**Kick-off: purge and trap sample concentrator**

Water laboratories need to find traces of volatile compounds that a gas chromatograph can't detect in raw water. We will build a bench instrument that bubbles helium through a sample, collects the vapours on a sorbent trap, then releases them into the chromatograph. We expect to make 500 a year. This is a premium instrument: clean results matter more than price, but cost still counts.

**Fits and connections**
- Glass sparger with a 12.7 mm neck, changed by hand without tools, at no more than 0.6 N m.
- Standard traps, 305 mm long and 3.18 mm outside. The user changes them from the front with hand tools, leaving the other covers on.
- Helium at up to 3.5 bar. Tube connections: 1/16 in for purge and vent, 1/8 in for gas supply and drain.
- 240 V through a C14 inlet, at most 1,100 W.
- Start and ready signals to the chromatograph, and RS-232 to a PC.
- Chromatograph inlet up to 1.3 m from the case.

**Duty**
- Collect for 11 minutes at 40 mL/min.
- Heat the trap from 40 to 180 °C within one minute. Bake it clean at 250 °C.
- Carry nothing over from one sample to the next. Keep the vapour path at 150 °C or more, except where vapour or water is held back on purpose. Let little water reach the chromatograph.
- Empty spent water without removing the glass.

**Limits**
- 260 mm wide, 530 mm deep and 530 mm high, including knobs and fittings but not glass, hose or leads.
- 22 kg.
- Other instruments may stand 50 mm from either side.

**Safety**
- The glass must never see more than 2 bar.
- No single control fault may leave a heater running.
- Ventilation slots no wider than 4 mm.
- Surfaces are wiped with ethanol.

Processes and suppliers are open.

---

## What drives the design

Three demands pull against each other. The trap must heat in a minute and then cool. The vapour path must stay hot. The glass must be handled between samples. So I heat six zones separately: trap, trap foot, sparger mount, valve oven, moisture loop and transfer line.

| Choice | Taken | Rejected, and why |
|---|---|---|
| Trap position | Upright in the front right corner | Flat along the depth. Settled sorbent leaves a gas channel above it, and the trap would open towards a 50 mm side gap |
| Trap heating | 300 W sleeve on the tube | Clamped aluminium block, 305 × 20 × 10 mm, 165 g: 165 × 0.9 × 140 / 300 = 69 s before losses |
| Reversing the gas | One six-port rotary valve | Six on/off valves, whose rubber seats absorb vapours and give them back later |
| Sparger mount | Outside the oven, with its own 50 W heater | Inside the oven, where each change of glass waits for the whole oven |

The sleeve and tube weigh about 41 g. Heating them takes 41 × 0.5 × 140 / 300 = 10 s before losses, which leaves room for the fittings.

## Fitting it between its neighbours

The trap with its end fittings is 367 mm from port to port. With the oven above it, the case comes to 474 mm high. A partition 86 mm from the right side keeps the boards and supply on the right and gas controls on the left. A cross wall closes off the trap bay.

The corner door comes off forwards, so the side gap doesn't matter. Two quarter-turn studs hold it. A relief in the base, 5 mm deep, lets a fingernail in under the door. It leaves an opening of 3.5 × 6 mm in the underside of the case; cut 1 mm deeper, it would leave 4.5 mm, over the 4 mm set for slots.

The trap enters its top fitting by 9 mm. For a change, the heated foot drops 9.5 mm on to a ledge, which frees the top end. The return tube has slack for this. The sleeve stops 7 mm short of each nut, and a nut needs 6 mm to run off its thread.

The case is 1.5 mm steel sheet. There is about 1.2 m² of it, so 2 mm sheet would add 1.2 × 0.5 × 7.85 = 4.7 kg and take the instrument past 22 kg.

## A valve that stays hot above a motor that stays cool

A 60° turn joins the six ports in either of two sets of pairs. While collecting, gas passes the moisture loop and enters the trap at its head. On release, carrier enters at the foot and pushes the vapours back out of the head, so they don't cross the whole bed.

A polyimide rotor turns on a lapped 316 stator. The spring has a 2 mm wire and 14 mm outside diameter. It is compressed from 26 to 19 mm and gives about 110 N. The sealing land, less its grooves, is 44 mm², so it carries 2.5 MPa against 0.35 MPa of gas. The shaft presses on the rotor through a 3 mm button, so a slight lean doesn't lift one edge.

With friction at 0.3, the rotor needs 110 × 0.3 × 2.8 = 92 N mm. The gear motor gives 700 N mm. A 3 mm cross pin meets the ends of a window in the valve's neck and sets the 60°.

The motor hangs 95 mm below the top of the oven plate on a thin stainless neck, 20 mm outside and 16 mm inside. With the oven at 300 °C the neck conducts 16 × 0.000113 × 260 / 0.0715 = 6.6 W. The shaft inside it adds to this. A black anodised plate sheds heat ahead of the motor, whose temperature is to be tested. Spring and bearing sit low in the neck, outside the oven.

## Catching the water

On release, the vapours leave the trap through a serpentine of 1.59 mm tube clamped in a finned aluminium block. Cold, it condenses water. Hot, it is baked dry. The block and its plate hold about 120 J/K, so 160 W raises them by 260 K in 120 × 260 / 160 = 195 s before losses. A fan must then cool them within the 11 minutes of the next collection. I estimate 6.5 minutes, still to be tested.

## Protecting the glass and the heaters

The neck has a 12.9 mm socket, a PTFE ferrule and a knurled M18 × 1 nut. A relief valve that opens at 1.7 bar sits on the feed gallery, ahead of both purge valves. It is needed because the regulator can be set as high as 4 bar. The drain valve lets gas pressure push spent water out of the glass.

Each heated zone has a second thermocouple for a separate cut-out, which is to drop a safety relay. The thermocouples and their wiring are drawn; the cut-out's circuit and the relay aren't in the model yet. Heaters total 300 + 3 × 160 + 100 + 50 = 930 W.

## Materials and making at 500 a year

Nothing here repays a dedicated moulding or press tool.

| Pieces | Material | Process | What it asks of the shape |
|---|---|---|---|
| Covers, chassis, display bezel | DC01 steel | Punch or laser, bend, powder coat | One thickness, bend reliefs |
| Yoke, gauge clamps, fan bracket | DC01 steel | Punch or laser, bend, zinc plate | Flanges long enough to bend |
| Stator, valve body, shaft, fittings | 316 stainless | Turn and mill; lap the stator | Stock drill sizes, thread reliefs |
| Mount block, manifold | 316 stainless | Mill, drill, tap | Straight drillings |
| Rotor | Polyimide | Turn, mill, skim the seal face | Grooves one cutter wide |
| Oven plate, foot block | 6061 aluminium | Mill | Round heater bores |
| Moisture block | 6063 aluminium | Saw from finned extrusion, mill | Constant section |
| 17 bent tubes | 316 stainless | Cut, bend | One 5 mm bend radius, straight ends |
| Oven lagging | Ceramic fibre board | Mill | Plain pockets, 10 mm walls |

The metal parts we make for the vapour path are bare 316 stainless. Carry-over tests will show whether they need an inert coat.

Bought parts include the heaters, heated hose, gear motor, fans, solenoid valves, regulator, flow controller, gauges, filter, display, 12 V supply, mains inlet, tube nuts, unions and fasteners.

## Building from the base up

1. Screw the partition, with its boards, supply and manifold, to the base. Add the front wall, display, trap wall and rear panel.
2. Fit the filter and the lower tubes.
3. Build the valve, mount and moisture block on the deck, then lower the deck in.
4. Fit the trap, hose and remaining tubes. Leak-test and wire.
5. Close the oven, then fit the side panels, front panel and top cover. The trap door goes on last.

Serrated screws bite through the paint and bond the chassis sheets electrically. The trap door has none, and mains leads run behind it: it still needs an earth lead or a bare spring contact.

## Check against the brief

| Target | Verdict |
|---|---|
| 260 × 530 × 530 mm | Met: 231 wide, 474 deep from hood to knobs, 474 high |
| 22 kg | Met: 19.1 kg |
| 1,100 W at 240 V | Met: 960 W rated; about 1,050 W with the 12 V supply at full load; C14 inlet fitted |
| 12.7 mm neck, 0.6 N m by hand | Fit not shown: the ferrule's 12.8 mm bore leaves 0.1 mm of play, so the buyer must give the neck's tolerance before the bore is settled; about 0.5 N m expected, to be tested |
| Trap change from the front | Met for the covers: only the corner door comes off. Working the tube out of the foot is to be tested |
| 3.5 bar helium, tube sizes | Tube sizes met: 1/16 and 1/8 in unions. Rated for 4 bar, to be leak-tested |
| 40 mL/min for 11 minutes | Flow range met: 0 to 110 mL/min; loop cooling to be tested |
| 40 to 180 °C in one minute | To be tested: 10 s before losses |
| Bake at 250 °C | Heater rated for 300 °C; evenness to be tested |
| Vapour path at 150 °C | To be tested, above all where tubes cross the lagging; mount and hose reach 200 °C |
| Carry-over, water to the chromatograph | To be tested |
| Emptying with the glass on | To be tested: drain valve and union fitted |
| 1.3 m reach | Met: about 1.5 m of the 1.83 m hose lies outside |
| Chromatograph and PC signals | Connections provided; to be tested |
| 2 bar at the glass | To be tested: relief opens at 1.7 bar and must pass the full flow |
| One control fault | Not shown: the cut-out's circuit and relay must be worked out so that no controller fault can override them, then tested |
| 4 mm slots | Met: 3.2 mm, and 3.5 mm at the relief under the trap door |
| Neighbours 50 mm from either side | Met for the trap change; cooling to be tested |
| Ethanol | Met by the gauge windows: they are glass, as ethanol can craze acrylic. To be tested on the powder coat, the display's uncovered face, the printed hot-surface mark and the trap door's label |
| Cost | Not costed: parts and work must be priced for 500 a year before release |

Weak spots, and what must change:
- The sparger nut is bare metal. After a hot run the mount must cool before the glass is changed. A hot-surface mark is printed on the hood above the nut, and the display shows the nut as cool enough to grip once the mount's thermocouple reads 45 °C or less. How closely the nut follows that reading, and the wait this adds between samples, have to be tested. The nut also needs a guard that opens by hand: that need is missed. The guard's shape has to be worked out, so that it clears the glass and the trap door, which passes 5.6 mm from the nut, and stays cool enough to touch. The steel hood gets hot too, as only 3 mm of silicone parts its top from the 200 °C mount, and two steel screws join them. It must be better insulated, or the guard must cover it.
- The trap door needs a screwdriver but has no switch, so the user must switch off and let the trap cool first. A label on the door gives a burn warning with the time that trap and foot take, with the power off, to become cool enough to touch; that time has to be measured. The door also needs a switch that keeps the heaters off while it is open: that need is missed. The switch must cut the heaters off whatever the controller does. Its place, how the door works it and the path of its leads have to be worked out.

The model below lacks the nut's guard, the door's switch and earth connection, and the cut-out's circuit and relay. It can't be released without them. The hot-surface mark and the door's label aren't drawn in it either.

design.py (build123d, millimetres) builds the pieces and their assembly, and ends with product, the parts list, where each made piece names the folder of its shop programs. Its other words: bodies: what moves as one, the first standing still; joins: how the copies of a body hold; joints: a tree, each at 0 in the pose drawn; stops: copies that meet at the end of a range; couples: gears, screws, belts and cables; followers: pushed along until they touch; springs: their two ends; order: each copy with the way it comes from, and how far; show: about six seconds of the product at work; bends: pressed aside as the other moves; yearly: how many are made in a year; spec: the ratings, loads, sizes and flows of such a product; harnesses: wires and cables with their ends, holds and runs, cut to length. Part 1 of 3:

FILE: design.py
"""Purge and trap sample concentrator. Its front faces -x, its right side -y."""
from math import asin, cos, radians, sin, tan

from build123d import *


X, Y, Z = Vector(1, 0, 0), Vector(0, 1, 0), Vector(0, 0, 1)
UP, DOWN = (Align.CENTER, Align.CENTER, Align.MIN), (Align.CENTER, Align.CENTER, Align.MAX)
CUT = Mode.SUBTRACT


def at(x, y, z, way=Z, across=None):
    """A place whose z axis points along way, out of the work."""
    return Plane((x, y, z), x_dir=across or (Y if abs(way.X) == 1 else X), z_dir=way).location


def out(place, far, x=0, y=0):
    """The point that lies so far out of a place."""
    return (place * Pos(x, y, far)).position


def way_of(place):
    return out(place, 1) - place.position


def level(places, z):
    """The places straight above or below these, at a height."""
    return [at(p.position.X, p.position.Y, z) for p in places]


# Case
DEPTH, WIDTH, HEIGHT = 410, 229, 474
T, BEND = 1.5, 1.5  # sheet, and its inner bend radius
CORNER = T + BEND
FLANGE, LIP, EDGE = 20, 12, 12  # a screwed flange, a stiffening lip, a screw from the corner
FOOT_H, WAIST, SEAM, GAP = 8, 389, 81.5, 0.8  # the top cover begins at the waist, the trap door ends at the seam
FLOOR, DECK = FOOT_H + T, WAIST - T
CEILING, BACK, WALL_Y = DECK - T, DEPTH - 2 * T, 86
COVER_FRONT, COVER_SIDE, COVER_LIP, LIP_END = -2, 1, 8, BACK - 4
LEDGE, LEDGE_SCREW = 15, 10.5  # the side panels lie on the deck
COLLAR_H, M3_CLEAR, M4_CLEAR, PANEL_CLEAR, PEG_HOLE = 1.3, 3.4, 4.5, 4.2, 5.2
SLOT_W, SLOT_H, SLOT_PITCH, ROW_PITCH = 3.2, 25.4, 6.35, 28.6
COVER_VENT_Z, PANEL_VENT_Z = 432.3, 352.6
DOOR_VENT_X, DOOR_VENT_Y, VENT_XS = 42.5, 34.7, (123, 245.7, 367.7)
LOW_VENTS = [(x, z) for x in (292.8, VENT_XS[2]) for z in (61.6, 124.5)]
STUD_ZS = (126.3, 353.6)
STUD_D, STUD_BAR, STUD_GRIP, CATCH_HOLE, QUARTER = 6.3, 2.4, 16, 11, 90  # quarter-turn fasteners, behind their heads
DOOR_STUDS, FRONT_STUDS = ([at(0, y, z, -X) for z in STUD_ZS] for y in (71.7, 134))
STUDS, BAR_AXIS = DOOR_STUDS + FRONT_STUDS, at(0, 0, -STUD_GRIP - STUD_BAR / 2, X)
SHELL_D, SHELL_FLOOR, CAM_WIRE, CAM_TRAVEL = 14, -4, 1.5, (-0.4, 0.7)  # a receptacle's shell, and the spring and travel of its cam
CAM_Z, CAM_D, CAM_T, CAM_EAR, CAM_NOTCH = -14, 11, 1.2, 3, 0.2
DOOR_CLIP, TONGUE_T, TONGUE_W, TONGUE_BEND = at(46, T, sum(STUD_ZS) / 2, Y), 0.5, 18, 2  # it holds the trap door's side leg
TONGUE_LEGS = [(10, 0), (7, 30), (13, -10), (4, 30)]  # length and slope of its foot, rise, leaf and lead-in
FEET = [at(x, y, FOOT_H) for x in (38, DEPTH - 38) for y in (38, WIDTH - 30)]

# Front: unions, gauges and display
UNION_Y, UNION_IN, UNION_THREAD, SMALL_AF, LARGE_AF = 201.5, 14, 7, 7.9, 11.1
VENT_UNION, PURGE_UNION, DRAIN_UNION = (at(T, UNION_Y, z, -X) for z in (373.5, 354.5, 323))
GAUGE_D, GAUGE_CASE, GAUGE_DEEP, GAUGE_STEM, G18 = 47, 41, 24, 42, 9.73
GAUGES = [at(T, 194, z, -X, -Y) for z in (231, 161)]
CLAMP_W, CLAMP_H, SWEEP = 26, 24.5, 270
BEZEL_Y, BEZEL_Z, BEZEL_W, BEZEL_H, WINDOW = 156.5, 59.5, 125, 58, (84, 20)
BEZEL_DEEP, PIVOT_X, PIVOT_Z, TILT, YOKE_X = 23, 10, 82.5, 15, (24, 54)
LCD_POST, LCD_HOLES = 8, (108, 29)
LCD = at(T + LCD_POST, BEZEL_Y, BEZEL_Z, -X, -Y)
LCD_POSTS = [LCD * p for p in GridLocations(*LCD_HOLES, 2, 2)]
PIVOTS = [at(PIVOT_X, BEZEL_Y + s * (BEZEL_W / 2 + T), PIVOT_Z, Y * s) for s in (-1, 1)]
STOP_X, STOP_Z = 4, -12  # a screw tip, from the pivot, ends the tilt both ways
STOP_SCREWS = [Pos(STOP_X, 0, STOP_Z) * p for p in PIVOTS]
TAB, TAB_W, TAB_T, TAB_SCREWS = at(0, BEZEL_Y, BEZEL_Z - BEZEL_H / 2), 15, 3, [at(10, y, 0) for y in (-3.5, 3.5)]

# Gas faces. Ports are 10-32 coned ports for 1/16 in tube; 1/8 in compression ends have a 5/16-20 thread
TUBE_D, TUBE_BORE, TUBE_BEND = 1.59, 1.0, 5
PORT_D, PORT_PITCH, PORT_THREAD, PORT_CORE, PORT_CONE, PILOT_D, PORT_FLOOR = 4.83, 0.794, 5, 4.05, 6.3, 1.65, 11.5
TAPER = tan(radians(20))
CONE_END = PORT_CONE + (PORT_CORE - PILOT_D) / 2 / TAPER
PASSAGE_D, PASSAGE, GALLERY_D = 1.3, 15, 1.5
EIGHTH_D, EIGHTH_PITCH, EIGHTH_MOUTH, EIGHTH_SOCKET = 7.94, 1.27, 4.8, 3.25

# Sample mount, for a 1/2 in glass neck. It stands outside the oven, so it is set on its own and cools for a change of glass
MOUNT_X, MOUNT_Y, OVEN_Z = -16, 98, 414
MOUNT = Pos(MOUNT_X, MOUNT_Y, OVEN_Z)
MOUNT_NOSE, MOUNT_TAIL, MOUNT_W, MOUNT_H, SPIGOT_D = -18, 56, 32, 13, 8
MOUNT_WAIST = (10, 24, 2)  # from, to and left edge where the top cover passes
SOCKET_D, SOCKET_MOUTH, SOCKET_Z, SOCKET_TOP, SOCKET_THREAD, SOCKET_AF, NECK_D = 12.9, 15, -22, -6, 18, 22, 16
NIPPLE_TOP, NEEDLE_BORE, RISER_D, RISER_TOP, RELIEF_D, RELIEF_W = 28, 1.7, 3, 10, 16.6, 2
NIPPLE_MOUTH, CROSS_HOLE, NUT_BORE = 2.7, at(SPIGOT_D / 2, 0, MOUNT_H / 2, X), 13
NUT_D, NUT_H, NUT_FLOOR, NUT_THREAD, NUT_RELIEF, NUT_KNURL = 21, 12.5, 2.5, 6, 18.2, (3, 8)
NUT = MOUNT * Pos(0, 0, SOCKET_Z - 5)
PAD_T, HOOD_FRONT, HOOD_W, HOOD_H = 3, -38, 40, 19
HOOD_SCREWS = [at(-31, MOUNT_Y + s * HOOD_W / 2, 421, Y * s) for s in (-1, 1)]
NOTCH_Y, NOTCH_TOP = (58, 102.5), 452
PLATE_SCREW = at(COVER_FRONT, 69.6, 428, -X)
MOUNT_PORTS = [at(MOUNT_TAIL, 0, MOUNT_H / 2, X), at(42, MOUNT_W / 2, MOUNT_H / 2, Y)]  # to the valve, dry purge
MOUNT_BOLTS = [at(x, 10, MOUNT_H) for x in (33, 51)]
MOUNT_HEATER, MOUNT_SENSOR = at(MOUNT_TAIL, -10, MOUNT_H / 2, X), at(36, -3.8, MOUNT_H)

# Valve oven and six-port valve
PLATE_T, OVEN_X, OVEN_Y, OVEN_TOP, LAGGING = 10, (12, 172), (18, 152), 465, 10
OVEN_BAY = (56, 78)  # the corner of the lagging that is cut away round the mount
PLATE_X, PLATE_Y, WING_X, WING_Y = (92, 148), (30, 125), (32, 168), (30, 50)
OVEN_POSTS = [at(x, y, OVEN_Z) for x, y in ((60, 40), (141, 58), (141, 117))]
OVEN_HEATER = at(WING_X[1], 36, OVEN_Z - PLATE_T / 2, X)  # its leads lie outside the oven, and it draws out to the rear
VALVE = Pos(116, 104, OVEN_Z)
BODY_D, BODY_H, BODY_NECK, BODY_BORE, BODY_END, SHELF = 38, 8, 20, 16, -92, (-59.5, -51.5)
STATOR_AF, STATOR_H, REGISTER, BOLT_R, PORT_R, GROOVE_W, GROOVE_H = 36, 12, 1.5, 15.5, 3, 1, 0.8
STATOR = VALVE * Pos(0, 0, BODY_H)
STATOR_PORTS = [Rot(0, 0, 180 + 60 * k) * at(STATOR_AF / 2, 0, STATOR_H / 2, X) for k in range(6)]
STATOR_BOLTS, BODY_BOLTS = (list(PolarLocations(BOLT_R, 3, start)) for start in (30, 90))
ROTOR_D, ROTOR_H, HEAD_H, SHAFT_END, BEARING_BORE, BEARING_H, SLIDE = 15.7, 6, 5, -73, 8, 5, 0.05
SHAFT_D, ROTOR_BORE, LAND_D, LAND_H = BEARING_BORE - SLIDE, BODY_BORE + SLIDE, 8.4, 0.3
ROTOR_Z = BODY_H - REGISTER - ROTOR_H
BUTTON_D, BUTTON_H = 3, 0.5  # the shaft bears on the rotor's middle only, so the rotor lies flat on the stator when the shaft leans
HEAD_Z = ROTOR_Z - BUTTON_H
DRIVE_PINS = list(PolarLocations(5.6, 3, 30))
SPRING_Z, SPRING_D, SPRING_WIRE, SPRING_FREE = SHELF[1] + BEARING_H, 14, 2, 26
STEM_L, SPRING_SEAT = 18.5, 4  # a thin stem under the shaft's head keeps spring and bearing below the oven
SPRING_TOP = HEAD_Z - HEAD_H - STEM_L - SPRING_SEAT
SPRING_L = SPRING_TOP - SPRING_Z
TURN, PIN_D, PIN_L, PIN_Z, WINDOW_H = 60, 3, 24, -67, 7
WINDOW_W = BODY_NECK * sin(radians(TURN / 2) + asin(PIN_D / BODY_NECK))  # the cross pin meets its ends
SHAFT = VALVE * Rot(0, 0, -TURN / 2)
MOTOR_Z, ADAPTER_H, ADAPTER_W, ADAPTER_Y, NECK_FLAT, NECK_SCREW_Z = -95, 13.5, 36, (-14, 19), 9.5, -86.5
MOTOR, MOTOR_OFF, COOLER_W, COOLER_Y = VALVE * Pos(0, 0, MOTOR_Z), 7, 100, (-14, 76)
MOTOR_HOLES = [at(15.5 * cos(radians(a)), MOTOR_OFF + 15.5 * sin(radians(a)), 0) for a in (30, 150, 210, 330)]
NECK_SCREW, NECK_SEAT, NECK_CLEAR, BOSS_CLEAR = at(0, ADAPTER_Y[1], NECK_SCREW_Z - MOTOR_Z, Y), 20.1, 20.2, 12.3
COUPLING_BORES, PIN_SLOT, SHELF_BORE, DRIVE_D, DRIVE_HOLE = (6.03, 8.3), 3.1, 8.5, 2.5, 2.6
COUPLING_Z, COUPLING_D, COUPLING_H, COUPLING_SEAT, COUPLING_SLOT = -86, 15, 22.5, 12, 7
COUPLING_SCREW = at(0, COUPLING_D / 2, 7, Y)
HEATER_D, HEATER_SHORT, HEATER_LONG, HEATER_TAB, HEATER_SEAL = 6.5, 40, 50, 8, 4.5

# Trap and moisture loop
TRAP_X, TRAP_Y, TRAP_L, TRAP_D, TRAP_BORE, BED_L, GRAIN, WOOL_L = 41, 40, 305, 3.18, 2.67, 80, 0.2, 8
FITTING_CLEAR, FITTING_BORE, FITTING_THREAD, KEY_L, KEY_W, KEY_H = 8.1, 2.5, 5.5, 27, 11.2, 3
FITTING_AF, FITTING_TOP, FITTING_HEX, FITTING_END, FITTING_SEAT = 11, 18, -12, -22, -13
TOP_FITTING = at(TRAP_X, TRAP_Y, OVEN_Z - PLATE_T + KEY_H)
TRAP = TOP_FITTING * Pos(0, 0, FITTING_SEAT - TRAP_L)
FOOT_FITTING = TRAP * at(0, 0, FITTING_SEAT, -Z)
FOOT_BLOCK, FOOT_X, FOOT_Y = Pos(FOOT_FITTING.position), (-28, 16), (-16, 13)
FOOT_HEATER = at(FOOT_X[1], -10, -PLATE_T / 2, X)
GUIDE_Z, GUIDE_W, FOOT_DROP, RETURN_AT = 77, 30, 9.5, (52, 58)  # the foot drops so far to free the trap
REST_Z = FOOT_FITTING.position.Z - PLATE_T - FOOT_DROP - T
RETURN_SLOT = (RETURN_AT[0] - 26, RETURN_AT[0] + 4), (RETURN_AT[1] - 4, RETURN_AT[1] + 4)  # the bent tube drops through it
SLEEVE_Z, SLEEVE_D, SLEEVE_LEADS = 22, 8, (110, 170)  # the heater leaves each nut room to run off its thread
LOOP_PITCH, LOOP_L, LOOP_GROOVE, BLOCK_L, BLOCK_W, BLOCK_T = 14, 52, (2, 1.5), 80, 52, 4  # the plate presses the tube into the groove
FIN_T, FIN_H, FIN_PITCH, SPINE_W = 1.5, 20, 5.5, 10
FINS = [s * ((SPINE_W - FIN_T) / 2 + FIN_PITCH * k) for s in (-1, 1) for k in range(1, 5)]
LOOP = at(OVEN_X[1] + 0.5 + BLOCK_L / 2, 112, OVEN_Z + BLOCK_T)  # against the oven's wall, so that no length of the loop lies cold
LOOP_LEGS = [LOOP_PITCH * k for k in (-1.5, -0.5, 0.5, 1.5)]
LOOP_TURNS = [((-1) ** k * LOOP_L / 2, y) for k in range(3) for y in LOOP_LEGS[k:k + 2]]
LOOP_PLATE, LOOP_BOLTS = LOOP * Pos(0, 0, TUBE_D - LOOP_GROOVE[1]), [at(x, 0, 0) for x in (-33, 33)]
LOOP_HEATER = at(0, -BLOCK_W / 2, -9, -Y, -Z)

# Gas controls at the rear
GAS_UNION, WASTE_UNION, CARRIER_UNION = (at(BACK + T, 125, z, X) for z in (45, 85, 444))
REGULATOR, CONTROLLER = (at(BACK, 185, z, X) for z in (150, 90))
UNIT_L, UNIT_THREAD = 45, 12
STEM_Z, STEM_THREAD, STEM_PITCH, STEM_TURNS = 4, 6, 0.5, 6  # the regulator's stem has a left-hand thread, and drives a nut on to the range spring
STEM_COLLAR, RANGE_TRAVEL = 1.5, STEM_TURNS * STEM_PITCH
RANGE_D, RANGE_WIRE, RANGE_SEAT, RANGE_TOP, RANGE_NUT_H = 13, 2.2, -27, -7, 4
STEM_SCREW = RANGE_TOP - RANGE_TRAVEL - STEM_Z, RANGE_TOP + RANGE_NUT_H - STEM_Z
UNIT_PORTS = [at(x, y, -UNIT_L, -Z) for x, y in ((0, 9), (0, -9), (9, 0))]  # in, out, gauge
FILTER_D, FILTER_L, CLIP_T, CLIP_REACH = 20, 130, 1, 17
FILTER = at(200, 160, FLOOR + CLIP_T + FILTER_D / 2, X)
FILTER_CLIPS = [FILTER * Pos(0, 0, z) for z in (25, FILTER_L - 25)]
BAR_L, BAR_W, BAR_H, SEAT_Y = 126, 40, 20, 5
MANIFOLD = at(BACK - 2 - BAR_L, WALL_Y + BAR_H, 240, Y)
STATIONS = [18 + 20 * k for k in range(4)]  # purge, dry purge, drain and vent valves
SOLENOID_SCREWS = [at(s * 5.5, s * 13, 0) for s in (-1, 1)]
SOLENOID_BASE, SOLENOID_H = 3, 34
NEEDLE_SEAT, NEEDLE_D, NEEDLE_THREAD, NEEDLE_PITCH, NEEDLE_LIFT = 38, 5, 6, 0.5, 1
BONNET_D, BONNET_L, BONNET_H, BONNET_NECK, BONNET_BORE = 8, 10, 6, 6.6, 4.2
NEEDLE_SHOULDER = -BONNET_L - 2 * NEEDLE_LIFT
NEEDLE_TAPS, RUN_OUT = [(BONNET_D, 1, 11.5), (NEEDLE_THREAD, NEEDLE_PITCH, 23)], 1.5  # diameter, pitch, depth
LEAD_IN = NEEDLE_TAPS[1][2] + RUN_OUT
NEEDLE_BOSS = at(BAR_L, SEAT_Y, -BAR_H / 2, X)
NEEDLE = MANIFOLD * NEEDLE_BOSS * Pos(0, 0, NEEDLE_LIFT)
BAR_INLET = at(0, SEAT_Y, -BAR_H / 2, -X)
BAR_UPPER = [at(x, -BAR_W / 2, -BAR_H / 2, -Y) for x in STATIONS]
BAR_LOWER = [at(x, BAR_W / 2, -BAR_H / 2, Y) for x in (*STATIONS[2:], BAR_L - NEEDLE_SEAT + 2, STATIONS[0])]  # waste, gauge, vent, relief
BAR_BOLTS = [at(x, -12, 0) for x in (5, BAR_L - 10)]

# Transfer line and signal plug
LINE_D, LINE_Y, LINE_BEND = 13, 185, 75
LINE_START = at(OVEN_X[1] - 8, 66, OVEN_Z + LINE_D / 2, -X)  # held between the halves of the lagging
LINE_BUSH = at(BACK + T, LINE_Y, LINE_START.position.Z, X)
LINE_LOOP = [(436, LINE_Y, 365), (474, LINE_Y, 270), (478, LINE_Y, 213), (422, LINE_Y - 50, 213)]
SOCKET, JACK_PITCH, PLUG_L = at(BACK + T, 48, 256.5, X), 25, 19  # 9-pin D-sub
TERMINAL = Pos(0, 0, 60) * SOCKET  # RS-232 for the keypad or PC
# The two sockets share only ground, and a PC drives none of the chromatograph's pins, so a lead in the wrong one does no harm
SOCKETS, SIGNALS, SERIAL = [SOCKET, TERMINAL], {1: "START_A", 6: "START_B", 8: "READY", 5: "GND"}, {2: "TXD", 3: "RXD", 5: "GND"}

# Electrics
BOARD_T, POST_H, CONTROL_SIZE, OUTPUT_SIZE = 1.6, 10, (170, 100), (140, 70)
CONTROL, OUTPUT = (at(x, WALL_Y - POST_H, z, -Y) for x, z in ((150, 262), (180, 160)))
ZONES, COILS = ["TRAP", "FOOT", "MOUNT", "OVEN", "LINE", "LOOP"], ["PURGE", "DRY", "DRAIN", "VENT"]
LINK = ["+12V", "GND", *["ON_" + zone for zone in ZONES], "SAFETY"]
ZONE_PLUGS = {zone: f"J{k}" for k, zone in enumerate(ZONES, 11)}  # on both boards
CONTROL_PINS = {"J1": ["DC_IN", "GND"], "J3": LINK, "J4": ["+3V3", "GND", "SCL", "SDA", "MOTOR_A", "MOTOR_B", "+12V", "TRAP_FAN"],
                "J5": [net for coil in COILS for net in ("+12V", coil)], "J6": [*SIGNALS.values(), *SERIAL.values()],
                "J7": ["+12V", "CASE_FAN", "+12V", "LOOP_FAN"],
                **{ref: [f"{use}_{zone}_{pole}" for use in ("K", "LIMIT") for pole in "PN"] for zone, ref in ZONE_PLUGS.items()}}
OUTPUT_PINS = {"J1": ["AC_L", None, "AC_N"], "J3": LINK, **{ref: ["AC_" + zone, "AC_N"] for zone, ref in ZONE_PLUGS.items()}}
RELAY_XS, BARRIER_Y, BARRIER_SLOT = [14 + 15 * k for k in range(len(ZONES))], 39, (9, 2)  # a slot under each relay gives 7 of creepage
CONTROL_HOLES, OUTPUT_HOLES = ([at(x, y, BOARD_T) for x in (5, w / 2, w - 5) for y in (5, h - 5)] for w, h in (CONTROL_SIZE, OUTPUT_SIZE))
SUPPLY, SUPPLY_SIZE = at(225, WALL_Y - T, 84, -Y), (129, 97, 30)
SUPPLY_HOLES = [p * at(0, 0, 0, -Z) for p in GridLocations(105, 77, 2, 2)]
INLET, INLET_CUT = at(BACK + T, 42, 70, X), (27.5, 47.5)
SWITCH, ROCK, ROCKER_HEEL, POLES = Pos(0, 14, 2), 9, (8.2, 3), (-3.5, 3.5)  # in each pole a sprung plunger runs over a rocking blade
ROCKER = INLET * SWITCH * Rot(0, -ROCK, 0)
PLUNGER_D, PLUNGER_L, PLUNGER_WIRE, BLADE_Z, BLADE_L, BLADE_W, BLADE_T, BLADE_TILT = 3, 4.5, 0.35, -13.5, 12, 5, 0.5, 8
PLUNGER_Z = (BLADE_Z * cos(radians(BLADE_TILT)) + BLADE_T + PLUNGER_D / 2) / cos(radians(ROCK + BLADE_TILT)) + PLUNGER_L
EARTHS = [at(BACK + T, 28, 135, -X), at(BACK + T, 52, 135, -X), at(SEAM - T, 30, 290, X), at(120, 45, DECK, -Z)]  # inlet, supply, trap wall, deck
EARTH_RINGS, RING_T = (1, 2, 2, 2), 1
FAN_S, FAN_T, FAN_HUB, FAN_HOLES = 60, 25, 31, list(GridLocations(50, 50, 2, 2))
FAN_SEATS = [at(SEAM, 44, 150, X), at(355, 47, DECK), at(LOOP.position.X, 162, 424, Y)]
FANS = [FAN_SEATS[0], FAN_SEATS[1] * at(0, 0, FAN_T, -Z), FAN_SEATS[2]]  # they blow on the trap, up from the boards, and through the moisture block
GROMMET_D, GROMMET_BORE = 20, 15  # a heater's plugs pass through
WALL_GROMMETS = [at(x, WALL_Y, z, Y) for x, z in ((135, 225), (378, 290), (96, 355))]
DECK_GROMMETS = [at(x, y, DECK) for x, y in ((215, 28), (245, 45), (305, 45), (42, 128))]
TRAP_GROMMETS = [at(SEAM, y, z, X) for y, z in ((28, 212), (58, 262))]
GROMMETS = [*WALL_GROMMETS, *DECK_GROMMETS, *TRAP_GROMMETS]
TIE_H, TIES = 4.5, {  # the sheet that each mount sticks on; the bundle runs along its x axis
    **{name: ("Partition", at(x, WALL_Y - T, z, -Y, along)) for name, x, z, along in (
        ("trunk tie", 103, 235, -Z), ("mount tie", 122, 335, -Z), ("front tie", 172, 243, -X),
        ("mains tie", 335, 150, Z), ("low tie", 362, 105, Z), ("high tie", 345, 225, Z), ("rear tie", 352, 332, X))},
    **{name: ("Partition", at(90, WALL_Y, z, Y, -Z)) for name, z in (("motor tie", 205), ("display tie", 100))},
    **{name: ("Trap wall", at(SEAM - T, y, z, -X, Z)) for name, y, z in (("foot tie", 28, 110), ("foot sensor tie", 62, 110), ("wall tie", 66, 205))},
    **{name: ("Deck", at(x, y, CEILING, -Z, -X)) for name, x, y in (
        ("oven tie", 180, 34), ("sensor tie", 205, 56), ("rear bond tie", 300, 16), ("front bond tie", 158, 16), ("lead tie", 72, 112), ("limit tie", 72, 134))},
    "fan tie": ("Deck", at(275, 110, DECK, Z, -Y)), "coil tie": ("Rear panel", at(BACK, 118, 285, -X, Y)),
    **{name: ("Rear panel", at(BACK, 20, z, -X, Z)) for name, z in (("low bond tie", 215), ("high bond tie", 340))}}

# M3 screws, by what they hold. Those of the case have a serrated flange, which bites through the paint and bonds the sheets
CASE_SCREWS = {
    "front foot": [at(T + EDGE, y, FOOT_H, -Z) for y in (105, 180)],
    "partition foot": [at(x, WALL_Y - EDGE, FOOT_H, -Z) for x in (120, 370)],
    "trap foot": [at(SEAM - EDGE, y, FOOT_H, -Z) for y in (EDGE + 2, 70)],
    "rear foot": [at(BACK + T - EDGE, y, FOOT_H, -Z) for y in (50, 170)],
    "yoke": [at(sum(YOKE_X) / 2, BEZEL_Y + y, FOOT_H, -Z) for y in (-22, 22)],
    "front wall": [at(T + EDGE, WALL_Y + T, z, Y) for z in (150, 335)],
    "trap wall": [at(SEAM - EDGE, WALL_Y, z, Y) for z in (110, 360)],
    "rear wall": [at(BACK + T, WALL_Y - EDGE, z, X) for z in (40, 190, 370)],
    "front deck": [at(T + EDGE + 5, y, DECK) for y in (180, 210)],
    "partition deck": [at(x, WALL_Y - EDGE, DECK) for x in (190, 300)],
    "rear deck": [at(BACK + T, y, CEILING + EDGE, X) for y in (40, 200)],
    "right panel": [at(DEPTH, EDGE + 2, z, X) for z in (60, 300)],
    "left panel": [at(DEPTH, WIDTH - EDGE - 2, z, X) for z in (60, 300)],
    "top cover": [at(DEPTH, y, z, X) for side, z in ((40, HEIGHT - EDGE - 2), (EDGE, WAIST + EDGE)) for y in (side, WIDTH - side)],
    "oven lid": [at(x, OVEN_Y[1] + EDGE, DECK + T) for x in (45, 155)],
    "guide": [at(SEAM - 2 * T, TRAP_Y + y, z + EDGE, -X) for z in (GUIDE_Z, REST_Z) for y in (-8, 8)],
    "fan bracket": [at(LOOP.position.X + x, FAN_SEATS[2].position.Y - EDGE, DECK + T) for x in (-14, 14)],
}
PLAIN_SCREWS = {
    "right pegs": [at(x, EDGE, FOOT_H, -Z) for x in (92, 370)],  # they stay in the base, and the side panels lift off their tips
    "left pegs": [at(x, WIDTH - EDGE, FOOT_H, -Z) for x in (130, 370)],
    "right ledge": [at(100, LEDGE_SCREW, WAIST)],
    "left ledge": [at(45, WIDTH - LEDGE_SCREW, WAIST)],
    "filter": [p * at(CLIP_REACH, CLIP_T - FILTER_D / 2, 0, Y) for p in FILTER_CLIPS],
    "boards": [CONTROL * p for p in CONTROL_HOLES] + [OUTPUT * p for p in OUTPUT_HOLES],
    "display": [p * at(0, 0, -BOARD_T, -Z) for p in LCD_POSTS],
    "solenoids": [MANIFOLD * Pos(x, 0, SOLENOID_BASE) * p for x in STATIONS for p in SOLENOID_SCREWS],
}
SCREWS = CASE_SCREWS | PLAIN_SCREWS
MOUNT_SET_SCREW = at(MOUNT_TAIL - 4, -MOUNT_W / 2, MOUNT_H / 2, -Y)
HEATERS = [OVEN_HEATER, LOOP * LOOP_HEATER, FOOT_BLOCK * FOOT_HEATER]
SENSORS = [*[p * Pos(HEATER_TAB, 0, T) for p in HEATERS], MOUNT * MOUNT_SENSOR]  # of the cut-out; the first three also hold their heater's flange
BLOCK_BOLTS = [MOUNT * p for p in MOUNT_BOLTS] + [LOOP_PLATE * Pos(0, 0, T) * p for p in LOOP_BOLTS]
UNIONS = [VENT_UNION, PURGE_UNION, DRAIN_UNION, GAS_UNION, WASTE_UNION, CARRIER_UNION]
WALL_POSTS = [at(p.position.X, WALL_Y, p.position.Z, -Y) for p in SCREWS["boards"]]


def route(start, end, *moves):
    """A tube from port to port. Each move names the coordinates that change up to the next bend."""
    points = [out(start, -PORT_FLOOR)]
    for move in moves:
        points.append(move if isinstance(move, Vector) else Vector([move.get(k, v) for k, v in zip("xyz", points[-1])]))
    return start, end, [*points, out(end, -PORT_FLOOR)]


def plumbing():
    """Purge joins valve ports 1-2, 3-4 and 5-6; desorb joins 2-3, 4-5 and 6-1"""
    vent, purge, drain, gas, waste, carrier = (p * at(0, 0, -UNION_IN, -Z) for p in UNIONS)
    trap_gauge, system_gauge = (p * at(0, 0, -GAUGE_STEM, -Z) for p in GAUGES)
    v1, v2, v3, v4, v5, v6 = (STATOR * p for p in STATOR_PORTS)
    feed, to_purge, to_dry, from_drain, from_valve, to_waste, to_gauge, to_vent, _ = (MANIFOLD * p for p in (BAR_INLET, *BAR_UPPER, *BAR_LOWER))
    reg_in, reg_out, reg_gauge, flow_in, flow_out, _ = (unit * p for unit in (REGULATOR, CONTROLLER) for p in UNIT_PORTS)
    sample, dry = (MOUNT * p for p in MOUNT_PORTS)
    head, foot = (p * Pos(0, 0, FITTING_TOP) for p in (TOP_FITTING, FOOT_FITTING))
    dirty, clean = FILTER * Pos(0, 0, FILTER_L), FILTER * at(0, 0, 0, -Z)
    near, far, high, higher = 18, 24, OVEN_Z + 28, OVEN_Z + 36

    def like(port, axes):
        return {k: v for k, v in zip("xyz", port.position) if k in axes}

    loop = [out(LOOP_PLATE, -TUBE_D / 2, x, y) for x, y in LOOP_TURNS]
    return {
        "Waste tube": route(to_waste, waste, like(waste, "z"), like(waste, "y")),
        "Supply tube": route(gas, dirty, out(gas, far), like(dirty, "yz")),
        "Filter tube": route(clean, reg_in, out(clean, far), like(reg_in, "yz")),
        "Regulator tube": route(reg_out, flow_in, out(reg_out, far), like(flow_in, "z")),
        "System gauge tube": route(reg_gauge, system_gauge, {"x": 90}, out(system_gauge, far)),
        "Feed tube": route(flow_out, feed, {"x": 250}, like(feed, "yz")),
        "Purge tube": route(to_purge, purge, like(purge, "z"), like(purge, "y")),
        "Dry purge tube": route(dry, to_dry, {"y": 148}, {"x": 40}, {"z": 366}, like(to_dry, "x"), like(to_dry, "y")),
        "Sample tube": route(sample, v1, out(sample, 30), {"z": 403}, {"x": out(v1, 16).X, "y": v1.position.Y}, like(v1, "z")),
        "Moisture loop": route(v2, head, out(v2, 16), {"z": high}, {"x": 146, "y": loop[0].Y}, {"z": loop[0].Z}, *loop, {"x": 155}, {"z": high},
                               like(head, "y"), like(head, "x")),
        "Return tube": route(v5, foot, out(v5, near), {"z": higher}, {"x": 74}, {"y": RETURN_AT[1]}, {"x": RETURN_AT[0]},  # slack, for the foot to drop
                             {"z": out(foot, far).Z}, like(foot, "xy")),
        "Exhaust tube": route(v6, from_valve, out(v6, near), {"z": 376}, like(from_valve, "x"), like(from_valve, "y")),
        "Trap gauge tube": route(to_gauge, trap_gauge, out(to_gauge, far), like(trap_gauge, "y"), {"x": 90}, like(trap_gauge, "z")),
        "Vent tube": route(to_vent, vent, out(to_vent, far), like(vent, "y"), like(vent, "z")),
        "Carrier tube": route(v4, carrier, {"x": 262}, {"y": 20, **like(carrier, "z")}, {"x": 365}, like(carrier, "y")),  # its bow springs into the ports
        "Transfer tube": route(v3, LINE_START, out(v3, 16), out(LINE_START, 16)),
        "Drain tube": route(from_drain, drain, like(drain, "z"), like(drain, "y")),
    }


TUBES = plumbing()
RISERS = {name: at(a.X, a.Y, DECK) for name, (*_, path) in TUBES.items() for a, b in zip(path, path[1:]) if (a.Z - DECK) * (b.Z - DECK) < 0}
RISER_HOLE = 12
OVEN_HOLES = [([RISERS["Exhaust tube"]], RISER_HOLE), ([TOP_FITTING], 16), ([VALVE], 28)]


# Features that many pieces share
def block(xs, ys, zs, mode=Mode.ADD):
    with Locations((min(xs), min(ys), min(zs))):
        Box(*(abs(b - a) for a, b in (xs, ys, zs)), align=Align.MIN, mode=mode)


def about(middle, width):
    return middle - width / 2, middle + width / 2


def rod(d, low, high, mode=Mode.ADD):
    with Locations((0, 0, low)):
        Cylinder(d / 2, high - low, align=UP, mode=mode)


def holes(places, d, depth=T):
    with Locations(*places):
        Cylinder(d / 2, depth, align=DOWN, mode=CUT)


def screws(*keys):
    return [p for key in keys for p in SCREWS[key]]


def collars(places, under=T):
    """Drawn collars, tapped M3, in a sheet that lies so far under the screw heads."""
    with Locations(*places):
        rod(3 + T, -under - T - COLLAR_H, -under)
    holes(places, 3, under + T + COLLAR_H)


def vents(places, count):
    with Locations(places), GridLocations(SLOT_PITCH, ROW_PITCH, count, 2):
        Box(SLOT_W, SLOT_H, 2 * T, mode=CUT)


def turned(*profile):
    with BuildPart() as part:
        with BuildSketch(Plane.XZ):
            Polygon(*[(d / 2, z) for d, z in profile], align=None)
        revolve(axis=Axis.Z)
    return part.part


def hexagon(af, low, high):
    with BuildPart() as part:
        with BuildSketch(Plane.XY.offset(low)):
            RegularPolygon(af / 2, 6, major_radius=False)
        extrude(amount=high - low)
    return part.part


def rounded(xs, ys, zs, radius):
    with BuildPart() as part:
        block(xs, ys, zs)
        fillet(part.edges().filter_by(Axis.Z), radius)
    return part.part


def seat(mouth, bore, z, way):
    """The 40 degree cone in which a ferrule seals."""
    deep = z + way * (mouth - bore) / 2 / TAPER
    return turned((0, z), (mouth, z), (bore, deep), (0, deep))


def ports(places, passage=PASSAGE):
    cone = seat(PORT_CORE, PILOT_D, -PORT_CONE, -1)
    for d, depth in ((PORT_D, PORT_THREAD), (PORT_CORE, PORT_CONE), (PILOT_D, PORT_FLOOR), (PASSAGE_D, passage)):
        holes(places, d, depth)
    with Locations(*places):
        add(cone, mode=CUT)


def heater_bore(place):
    holes([place], HEATER_D, HEATER_SHORT + 0.5)
    holes([place * Pos(HEATER_TAB, 0)], 3, 7.5)


SIDES = {"front": (0, 0), "rear": (0, 1), "right": (1, 0), "left": (1, 1), "bottom": (2, 0), "top": (2, 1)}


def fold(room, face, side, length, *span):
    """A bend from one face of a room to the next side, with a leg that ends at length, outside."""
    (i, a), (j, b) = SIDES[face], SIDES[side]
    axes, k = (X, Y, Z), 3 - i - j
    start, end = span or (room[k][0] + CORNER, room[k][1] - CORNER)
    inward, rise = axes[j] * (1 - 2 * b), axes[i] * (1 - 2 * a)
    with BuildPart() as part:
        with BuildSketch(Plane(axes[i] * room[i][a] + axes[j] * room[j][b] + axes[k] * start, inward, inward.cross(rise))):
            with Locations((CORNER, CORNER)):
                Circle(CORNER)
                Circle(BEND, mode=CUT)
            Rectangle(CORNER, CORNER, align=Align.MIN, mode=Mode.INTERSECT)
            with Locations((0, CORNER)):
                Rectangle(T, length - CORNER, align=Align.MIN)
        extrude(amount=end - start, dir=axes[k])
    return part.part


def tray(room, face, **flanges):
    """A sheet on one face of a room, with flanges on the named sides: a length, or (length, from, to)."""
    flat = [list(span) for span in room]
    for side in flanges:
        j, b = SIDES[side]
        flat[j][b] += CORNER * (1 - 2 * b)
    i, a = SIDES[face]
    flat[i][1 - a] = flat[i][a] + T * (1 - 2 * a)
    block(*flat)
    for side, size in flanges.items():
        add(fold(room, face, side, *(size if isinstance(size, tuple) else [size])))


# Covers. Sheet pieces and tubes have their origin under the case's front right corner
def make_top_cover():
    room = (COVER_FRONT, DEPTH), (-COVER_SIDE, WIDTH + COVER_SIDE), (WAIST, HEIGHT)
    skirt, flat = HEIGHT - WAIST - CORNER, (WAIST + CORNER + T, HEIGHT - CORNER - T)
    with BuildPart() as cover:
        last = skirt, COVER_FRONT + COVER_LIP + 0.5, DEPTH - CORNER  # the last bend starts behind the front lip
        tray(room, "top", front=skirt, right=skirt, left=last, rear=(FLANGE, FLANGE, WIDTH - FLANGE))
        for side in ("right", "left"):
            add(fold(room, side, "bottom", COVER_LIP, COVER_FRONT + CORNER, LIP_END))  # it passes well ahead of the rear panel
            add(fold(room, side, "rear", FLANGE, *flat))
        for span in ((COVER_LIP, NOTCH_Y[0]), (NOTCH_Y[1], WIDTH - COVER_LIP)):
            add(fold(room, "front", "bottom", COVER_LIP, *span))
        for y in (-COVER_SIDE, WIDTH + COVER_SIDE - T):  # the skirts close the corners, but for the bend reliefs
            block((COVER_FRONT, DEPTH - CORNER), (y, y + T), flat)
            block((COVER_FRONT + CORNER, DEPTH - CORNER), (y, y + T), (WAIST + CORNER, flat[0]))
        block((COVER_FRONT, COVER_FRONT + T), about(WIDTH / 2, WIDTH + 2 * (COVER_SIDE - T) - 0.6), flat)
        block((COVER_FRONT, 0), NOTCH_Y, (WAIST, NOTCH_TOP), CUT)
        for x, count in ((DOOR_VENT_X, 10), (VENT_XS[0], 11)):
            vents(at(x, -COVER_SIDE, COVER_VENT_Z, -Y), count)
        holes(SCREWS["top cover"], PANEL_CLEAR)
    return cover.part


def make_right_panel():
    with BuildPart() as panel:
        tray(((SEAM, DEPTH), (0, WIDTH), (FLOOR, WAIST)), "right", top=(LEDGE, SEAM + CORNER, BACK - GAP), front=(LIP, FLOOR + CORNER, CEILING - 7),
             bottom=(FLANGE, SEAM + CORNER, BACK - GAP), rear=FLANGE)
        vents([at(x, 0, z, -Y) for x, z in [(x, PANEL_VENT_Z) for x in VENT_XS] + LOW_VENTS], 11)
        holes(screws("right panel", "right ledge"), PANEL_CLEAR)
        holes(SCREWS["right pegs"], PEG_HOLE, 2 * T)
    return panel.part


def make_left_panel():
    with BuildPart() as panel:
        tray(((LIP + GAP, DEPTH), (0, WIDTH), (FLOOR, WAIST)), "left", top=(LEDGE, LIP + GAP, BACK - GAP), bottom=(FLANGE, 60, BACK - GAP), rear=FLANGE)
        holes(screws("left panel", "left ledge"), PANEL_CLEAR)
        holes(SCREWS["left pegs"], PEG_HOLE, 2 * T)
        vents([at(VENT_XS[0], WIDTH, z, Y) for z in (LOW_VENTS[1][1], PANEL_VENT_Z)], 11)  # air for the valve's motor
    return panel.part


def make_trap_door():
    high = FLOOR + 0.5, WAIST - 0.5
    with BuildPart() as door:
        tray(((0, SEAM - GAP), (0, SEAM), high), "right", front=(SEAM, *high))
        vents(at(DOOR_VENT_X, 0, PANEL_VENT_Z, -Y), 10)
        vents(at(0, DOOR_VENT_Y, PANEL_VENT_Z, -X), 7)
        holes(DOOR_STUDS, STUD_D + 0.3)
    return door.part


def make_door_clip():
    """Drawn free. The trap wall's lip lifts it, and is pinched between it and the door."""
    points = [Z * TONGUE_T / 2]
    for long, slope in TONGUE_LEGS:
        points.append(points[-1] + X.rotate(Axis.Y, -slope) * long)
    with BuildPart() as clip:
        with BuildLine() as path:
            FilletPolyline(*points, radius=TONGUE_BEND + TONGUE_T / 2)
        with BuildSketch(Plane.YZ):
            Rectangle(TONGUE_W, TONGUE_T, align=(Align.CENTER, Align.MIN))
        sweep(path=path.line)
    return clip.part


def display_window():
    low, high = about(BEZEL_Z, BEZEL_H)
    block((0, CORNER), about(BEZEL_Y, BEZEL_W + 2), (low - 1, high + 3), CUT)
    block((0, CORNER), about(BEZEL_Y, TAB_W + 2), (low - TAB_T - T, low), CUT)


def make_front_panel():
    with BuildPart() as panel:
        tray(((0, DEPTH), (SEAM + GAP, WIDTH), (FLOOR + 0.5, WAIST)), "front", top=(LIP, SEAM + GAP, WIDTH - CORNER), left=(LIP, FLOOR + 0.5, WAIST - CORNER))
        for place, af in zip(UNIONS, (SMALL_AF, SMALL_AF, LARGE_AF)):
            add(place * hexagon(af + 0.7, 0, T), mode=CUT)
        holes([p * Pos(0, 0, T) for p in GAUGES], GAUGE_D + 1)
        holes(FRONT_STUDS, STUD_D + 0.3)
        display_window()
    return panel.part


def make_display_bezel():
    with BuildPart() as bezel:
        tray(((0, DEPTH), about(BEZEL_Y, BEZEL_W), about(BEZEL_Z, BEZEL_H)), "front", top=LIP, bottom=15, right=BEZEL_DEEP, left=BEZEL_DEEP)
        for y in (BEZEL_Y - BEZEL_W / 2, BEZEL_Y + BEZEL_W / 2 - T):  # pivot ears
            block((CORNER + T, BEZEL_DEEP), (y, y + T), (PIVOT_Z, BEZEL_Z + BEZEL_H / 2))
        block((0, T), about(BEZEL_Y, WINDOW[0]), about(BEZEL_Z, WINDOW[1]), CUT)
        holes(PIVOTS, 3.2, 2 * T)
        swung = STOP_X * cos(radians(TILT)) - STOP_Z * sin(radians(TILT))
        block((PIVOT_X + STOP_X - 1.5, PIVOT_X + swung + 1.5), (0, WIDTH), about(PIVOT_Z + STOP_Z + 1, 6), CUT)
        holes([TAB * p * Pos(0, 0, T) for p in TAB_SCREWS], M3_CLEAR)
    return bezel.part


def make_display_tab():
    with BuildPart() as tab:
        add(rounded((-9, 15), about(0, TAB_W), (-TAB_T, 0), 3))
        holes(TAB_SCREWS, 3, TAB_T)
    return tab.part


def make_mount_hood():
    top = OVEN_Z + MOUNT_H + PAD_T + T
    sides, rear = about(MOUNT_Y, HOOD_W), COVER_FRONT - 1.5
    with BuildPart() as hood:
        skirt = HOOD_H, HOOD_FRONT + CORNER, rear
        tray(((HOOD_FRONT, rear), sides, (0, top)), "top", front=HOOD_H, right=skirt, left=skirt)
        flat = top - HOOD_H, top - CORNER - T
        for y in (sides[0], sides[1] - T):
            block((HOOD_FRONT, rear), (y, y + T), flat)
        block((HOOD_FRONT, HOOD_FRONT + T), about(MOUNT_Y, HOOD_W - 2 * T - 0.6), flat)
        holes([at(MOUNT_X, MOUNT_Y, top)], 8)
        collars(HOOD_SCREWS, 0)
    return hood.part


def make_mount_plate():
    with BuildPart() as plate:
        block((COVER_FRONT, COVER_FRONT + T), (NOTCH_Y[0] + 1, NOTCH_Y[1] - 1), (WAIST + 1, NOTCH_TOP - 1))
        fillet(plate.edges().filter_by(Axis.X), 2)
        block((COVER_FRONT, 0), about(MOUNT_Y, MOUNT_W + 3), about(OVEN_Z + MOUNT_H / 2, MOUNT_H + 3), CUT)
        holes([PLATE_SCREW], M4_CLEAR)
    return plate.part


# Chassis
def make_base():
    with BuildPart() as base:
        block((0, BACK + T), (0, WIDTH), (FOOT_H, FLOOR))  # both legs of the trap door stand on it
        block((41, 47), (0, 5), (FOOT_H, FLOOR), CUT)  # a nail's room under the door, no wider than a slot may be
        holes(screws("front foot", "partition foot", "trap foot", "rear foot", "yoke"), PANEL_CLEAR)
        collars(screws("right pegs", "left pegs"), 0)
        collars(SCREWS["filter"], 2 * CLIP_T)
    return base.part


def make_front_wall():
    with BuildPart() as wall:
        tray(((T, DEPTH), (WALL_Y, WIDTH - CORNER), (FLOOR, CEILING)), "front", top=FLANGE + 5, bottom=FLANGE, right=(FLANGE, 135, 350))
        holes(UNIONS[:3], UNION_THREAD + 0.2)
        holes(GAUGES, GAUGE_CASE + 0.5)
        holes(FRONT_STUDS, CATCH_HOLE, 2 * T)
        collars(screws("front foot", "front deck"))
        holes(SCREWS["front wall"], PANEL_CLEAR)
        display_window()
    return wall.part


def make_partition():
    with BuildPart() as wall:
        tray(((T, BACK), (0, WALL_Y), (FLOOR, CEILING)), "left", front=FLANGE + 4, rear=FLANGE, top=(FLANGE, 108, 315), bottom=(FLANGE, 108, BACK - FLANGE - 2))
        holes(DOOR_STUDS, CATCH_HOLE, 2 * T)
        collars(screws("partition foot", "partition deck", "rear wall", "front wall"))
        collars([MANIFOLD * p for p in BAR_BOLTS], BAR_H)
        holes(SCREWS["trap wall"], PANEL_CLEAR)
        holes([SUPPLY * p * Pos(0, 0, T) for p in SUPPLY_HOLES], M3_CLEAR)
        holes([p * Pos(0, 0, T) for p in WALL_POSTS], 4.2)
        holes(WALL_GROMMETS, GROMMET_D)
    return wall.part


def fan_opening(place):
    vents(place, 7)
    holes([place * p for p in FAN_HOLES], 5.2)


def make_trap_wall():
    with BuildPart() as wall:
        tray(((0, SEAM), (T + 0.3, WALL_Y - T), (FLOOR, CEILING - 0.5)), "rear", bottom=FLANGE, left=FLANGE, right=(LIP, 20, 320))
        collars(screws("trap foot", "trap wall", "guide"))
        fan_opening(FAN_SEATS[0])
        holes([EARTHS[2] * Pos(0, 0, T)], 4)
        holes(TRAP_GROMMETS, GROMMET_D)
    return wall.part


def make_rear_panel():
    with BuildPart() as panel:
        tray(((0, BACK + T), (CORNER, WIDTH - CORNER), (FLOOR, HEIGHT - CORNER)), "rear", bottom=(FLANGE, FLANGE + 2, WIDTH - FLANGE - 2),
             top=(COVER_LIP, 10, WIDTH - 10))  # its bend leads the top cover on
        collars(screws("rear foot", "right panel", "left panel", "top cover"))
        holes(screws("rear wall", "rear deck"), PANEL_CLEAR)
        holes(UNIONS[3:], UNION_THREAD + 0.2)
        holes([p * Pos(0, 0, T) for p in (REGULATOR, CONTROLLER)], UNIT_THREAD + 0.3)
        holes([MANIFOLD * NEEDLE_BOSS * Pos(0, 0, BONNET_H)], 14, BONNET_H)
        holes([LINE_BUSH], 20.3)
        holes([p * Pos(0, 0, T) for p in EARTHS[:2]], 4)
        holes([p * Pos(x, 0) for p in SOCKETS for x in about(0, JACK_PITCH)], 3.2)
        for places, size in (([INLET], INLET_CUT), (SOCKETS, (18.8, 10.4))):
            with Locations(*places):
                Box(*size, 2 * T, mode=CUT)
    return panel.part

def make_deck():
    with BuildPart() as deck:
        tray(((CORNER + 0.5, BACK), (CORNER + 0.5, WIDTH - CORNER - 0.5), (CEILING, HEIGHT)), "bottom", rear=(FLANGE, FLANGE, WIDTH - FLANGE))
        holes(screws("front deck", "partition deck"), PANEL_CLEAR)
        collars(screws("rear deck", "oven lid", "fan bracket", "right ledge", "left ledge"))
        for places, d in [*OVEN_HOLES, ([RISERS["Dry purge tube"]], RISER_HOLE), (DECK_GROMMETS, GROMMET_D), (OVEN_POSTS + BLOCK_BOLTS, 7.1), (EARTHS[3:], 4)]:
            holes(level(places, DECK), d)
        block(*RETURN_SLOT, (CEILING, DECK), CUT)
        fan_opening(FAN_SEATS[1])
    return deck.part


def make_oven_lid():
    room = (OVEN_X[0] - 2, OVEN_X[1] + 2), (OVEN_Y[0] - 2, OVEN_Y[1] + 2), (DECK, OVEN_TOP + T)
    skirt = OVEN_TOP + T - DECK
    with BuildPart() as lid:
        tray(room, "top", front=skirt - 4, rear=34, right=skirt, left=skirt - CORNER)
        add(fold((room[0], (room[1][1] - T, WIDTH), room[2]), "right", "bottom", FLANGE))
        block((0, OVEN_X[0]), about(MOUNT_Y, MOUNT_W + 4), (DECK, OVEN_Z + MOUNT_H + 2), CUT)
        holes([PLATE_SCREW], 7.1, 15)
        holes(SCREWS["oven lid"], PANEL_CLEAR)
    return lid.part


def make_display_yoke():
    sides, top = about(BEZEL_Y, BEZEL_W + 2 * T), PIVOT_Z + 6
    with BuildPart() as yoke:
        arm = top - FLOOR, *YOKE_X
        tray((YOKE_X, sides, (FLOOR, top)), "bottom", right=arm, left=arm)
        for y in (sides[0], sides[1] - T):
            block((PIVOT_X - 5.5, YOKE_X[0]), (y, y + T), (PIVOT_Z + STOP_Z - 6, top))
        holes(PIVOTS, 3.2)
        collars([p * at(0, 0, -T, -Z) for p in STOP_SCREWS], 0)
        collars(SCREWS["yoke"])
    return yoke.part


def make_gauge_clamp():
    with BuildPart() as clamp:
        leg = CLAMP_H, *about(0, CLAMP_W)
        tray((about(0, CLAMP_W), about(0, GAUGE_CASE + 7), (-T - CLAMP_H, 0)), "bottom", right=leg, left=leg)
        holes([at(0, 0, -CLAMP_H)], 10)
    return clamp.part


def make_fork(z, tip, slot):
    with BuildPart() as bracket:
        sides = about(TRAP_Y, GUIDE_W)
        tray(((TRAP_X - tip, SEAM - T), sides, (z, WAIST)), "bottom", rear=(FLANGE, *sides))
        block((0, TRAP_X + slot / 2 + 1.3), about(TRAP_Y, slot), (z, z + T), CUT)
        holes(SCREWS["guide"], PANEL_CLEAR)
    return bracket.part


def make_trap_guide():
    """It steadies the foot fitting, below the room for a spanner, and lets the hot trap grow."""
    return make_fork(GUIDE_Z, 8, FITTING_AF + 0.4)


def make_trap_rest():
    """It carries the foot block while the trap is changed."""
    return make_fork(REST_Z, 16, 17)


def make_fan_bracket():
    x, y, z = FAN_SEATS[2].position
    with BuildPart() as bracket:
        sides = about(x, FAN_S + 6)
        tray((sides, (0, y), (DECK, z + FAN_S / 2 + 3)), "left", bottom=(FLANGE, *sides))
        holes(FAN_SEATS[2:], FAN_S - 5)
        holes([FAN_SEATS[2] * p for p in FAN_HOLES], 5.2)
        holes(SCREWS["fan bracket"], PANEL_CLEAR)
    return bracket.part


# Sample mount
MOUNT_UPPER = [(PORT_D - 1.2, NIPPLE_TOP), (PORT_D, NIPPLE_TOP - 0.6), (PORT_D, 20), (6, 20), (6, MOUNT_H), (SPIGOT_D - 0.7, MOUNT_H),
               (SPIGOT_D - 0.1, MOUNT_H - 0.3), (SPIGOT_D - 0.1, 0), (NECK_D, 0), (NECK_D, -8)]
MOUNT_LOWER = [(SOCKET_THREAD - 1.2, SOCKET_Z), (SOCKET_THREAD, SOCKET_Z + 0.6), (SOCKET_THREAD, -13)]


def make_mount_fitting():
    with BuildPart() as fitting:
        add(turned((0, NIPPLE_TOP), *MOUNT_UPPER, *MOUNT_LOWER[::-1], (0, SOCKET_Z)))
        add(Rot(0, 0, 30) * hexagon(SOCKET_AF, MOUNT_LOWER[-1][1], MOUNT_UPPER[-1][1]))
        add(Pos(0, 0, MOUNT_LOWER[-1][1] - RELIEF_W) * ring(RELIEF_D, SOCKET_THREAD, RELIEF_W), mode=CUT)
        for d, top in ((SOCKET_D, SOCKET_TOP), (RISER_D, RISER_TOP), (NEEDLE_BORE, NIPPLE_TOP)):
            rod(d, SOCKET_Z, top, CUT)
        add([seat(SOCKET_MOUTH, SOCKET_D, SOCKET_Z, 1), seat(NIPPLE_MOUTH, NEEDLE_BORE, NIPPLE_TOP, -1)], mode=CUT)
        holes([CROSS_HOLE], 2, SPIGOT_D / 2)
    return fitting.part


NUT_SIDE = [(NUT_D - 1, 0), (NUT_D, 0.5), (NUT_D, NUT_KNURL[0] - 0.4), (NUT_D + 0.8, NUT_KNURL[0]),
            (NUT_D + 0.8, NUT_KNURL[1]), (NUT_D, NUT_KNURL[1] + 0.4), (NUT_D, NUT_H - 0.3), (NUT_D - 0.6, NUT_H)]


def make_sparger_nut():
    with BuildPart() as nut:
        add(turned((NUT_BORE, 0), *NUT_SIDE, (NUT_BORE, NUT_H)))
        rod(NUT_RELIEF, NUT_FLOOR, NUT_H - NUT_THREAD, CUT)  # the thread runs out here, so only the ferrule stops the nut
        rod(SOCKET_THREAD, NUT_H - NUT_THREAD, NUT_H, CUT)
    return nut.part


FERRULE_BORE, FERRULE_SIDE = 12.8, [(SOCKET_MOUTH - 4 * TAPER, 4.5), (SOCKET_MOUTH + 2 * TAPER, 1.5), (SOCKET_MOUTH + 2 * TAPER, 0)]


def make_sparger_ferrule():
    return turned((FERRULE_BORE, 0), (FERRULE_BORE, FERRULE_SIDE[0][1]), *FERRULE_SIDE)


def make_mount_block():
    with BuildPart() as mount:
        block((MOUNT_NOSE, MOUNT_TAIL), about(0, MOUNT_W), (0, MOUNT_H))
        add(rounded(MOUNT_WAIST[:2], (MOUNT_WAIST[2], MOUNT_W), (0, MOUNT_H), 3.5), mode=CUT)
        rod(SPIGOT_D, 0, MOUNT_H, CUT)
        ports(MOUNT_PORTS, PASSAGE + 0.5)
        holes(MOUNT_PORTS[:1], GALLERY_D, MOUNT_TAIL)
        holes(MOUNT_BOLTS, M4_CLEAR, MOUNT_H)
        holes([MOUNT_SENSOR], 3, 7.5)
        holes([MOUNT_HEATER], HEATER_D, HEATER_LONG + 0.5)
        holes([MOUNT_SET_SCREW], 3, 5)
    return mount.part


def make_mount_pad():
    with BuildPart() as pad:
        add(rounded((MOUNT_NOSE, 12), about(0, MOUNT_W), (0, PAD_T), 2))
        rod(NECK_D - 0.4, 0, PAD_T, CUT)
        block((0, 12), about(0, NECK_D - 3), (0, PAD_T), CUT)
    return pad.part


# Valve oven
def make_oven_plate():
    with BuildPart() as plate:
        high = OVEN_Z - PLATE_T, OVEN_Z
        block(PLATE_X, PLATE_Y, high)
        block(WING_X, WING_Y, high)
        fillet(plate.edges().filter_by(Axis.Z), 3.5)
        add(rounded(about(TRAP_X, KEY_L), about(TRAP_Y, KEY_W), (high[0], high[0] + KEY_H), 4), mode=CUT)  # keeps the top fitting from turning
        holes([VALVE], NECK_CLEAR, PLATE_T)
        holes([VALVE * p for p in BODY_BOLTS], M3_CLEAR, PLATE_T)
        holes(OVEN_POSTS, M4_CLEAR, PLATE_T)
        holes([at(TRAP_X, TRAP_Y, OVEN_Z)], FITTING_CLEAR, PLATE_T)
        heater_bore(OVEN_HEATER)
    return plate.part


ROOM_X, ROOM_Y, ROOM_Z = [(a + LAGGING, b - LAGGING) for a, b in (OVEN_X, OVEN_Y, (DECK, OVEN_TOP))]
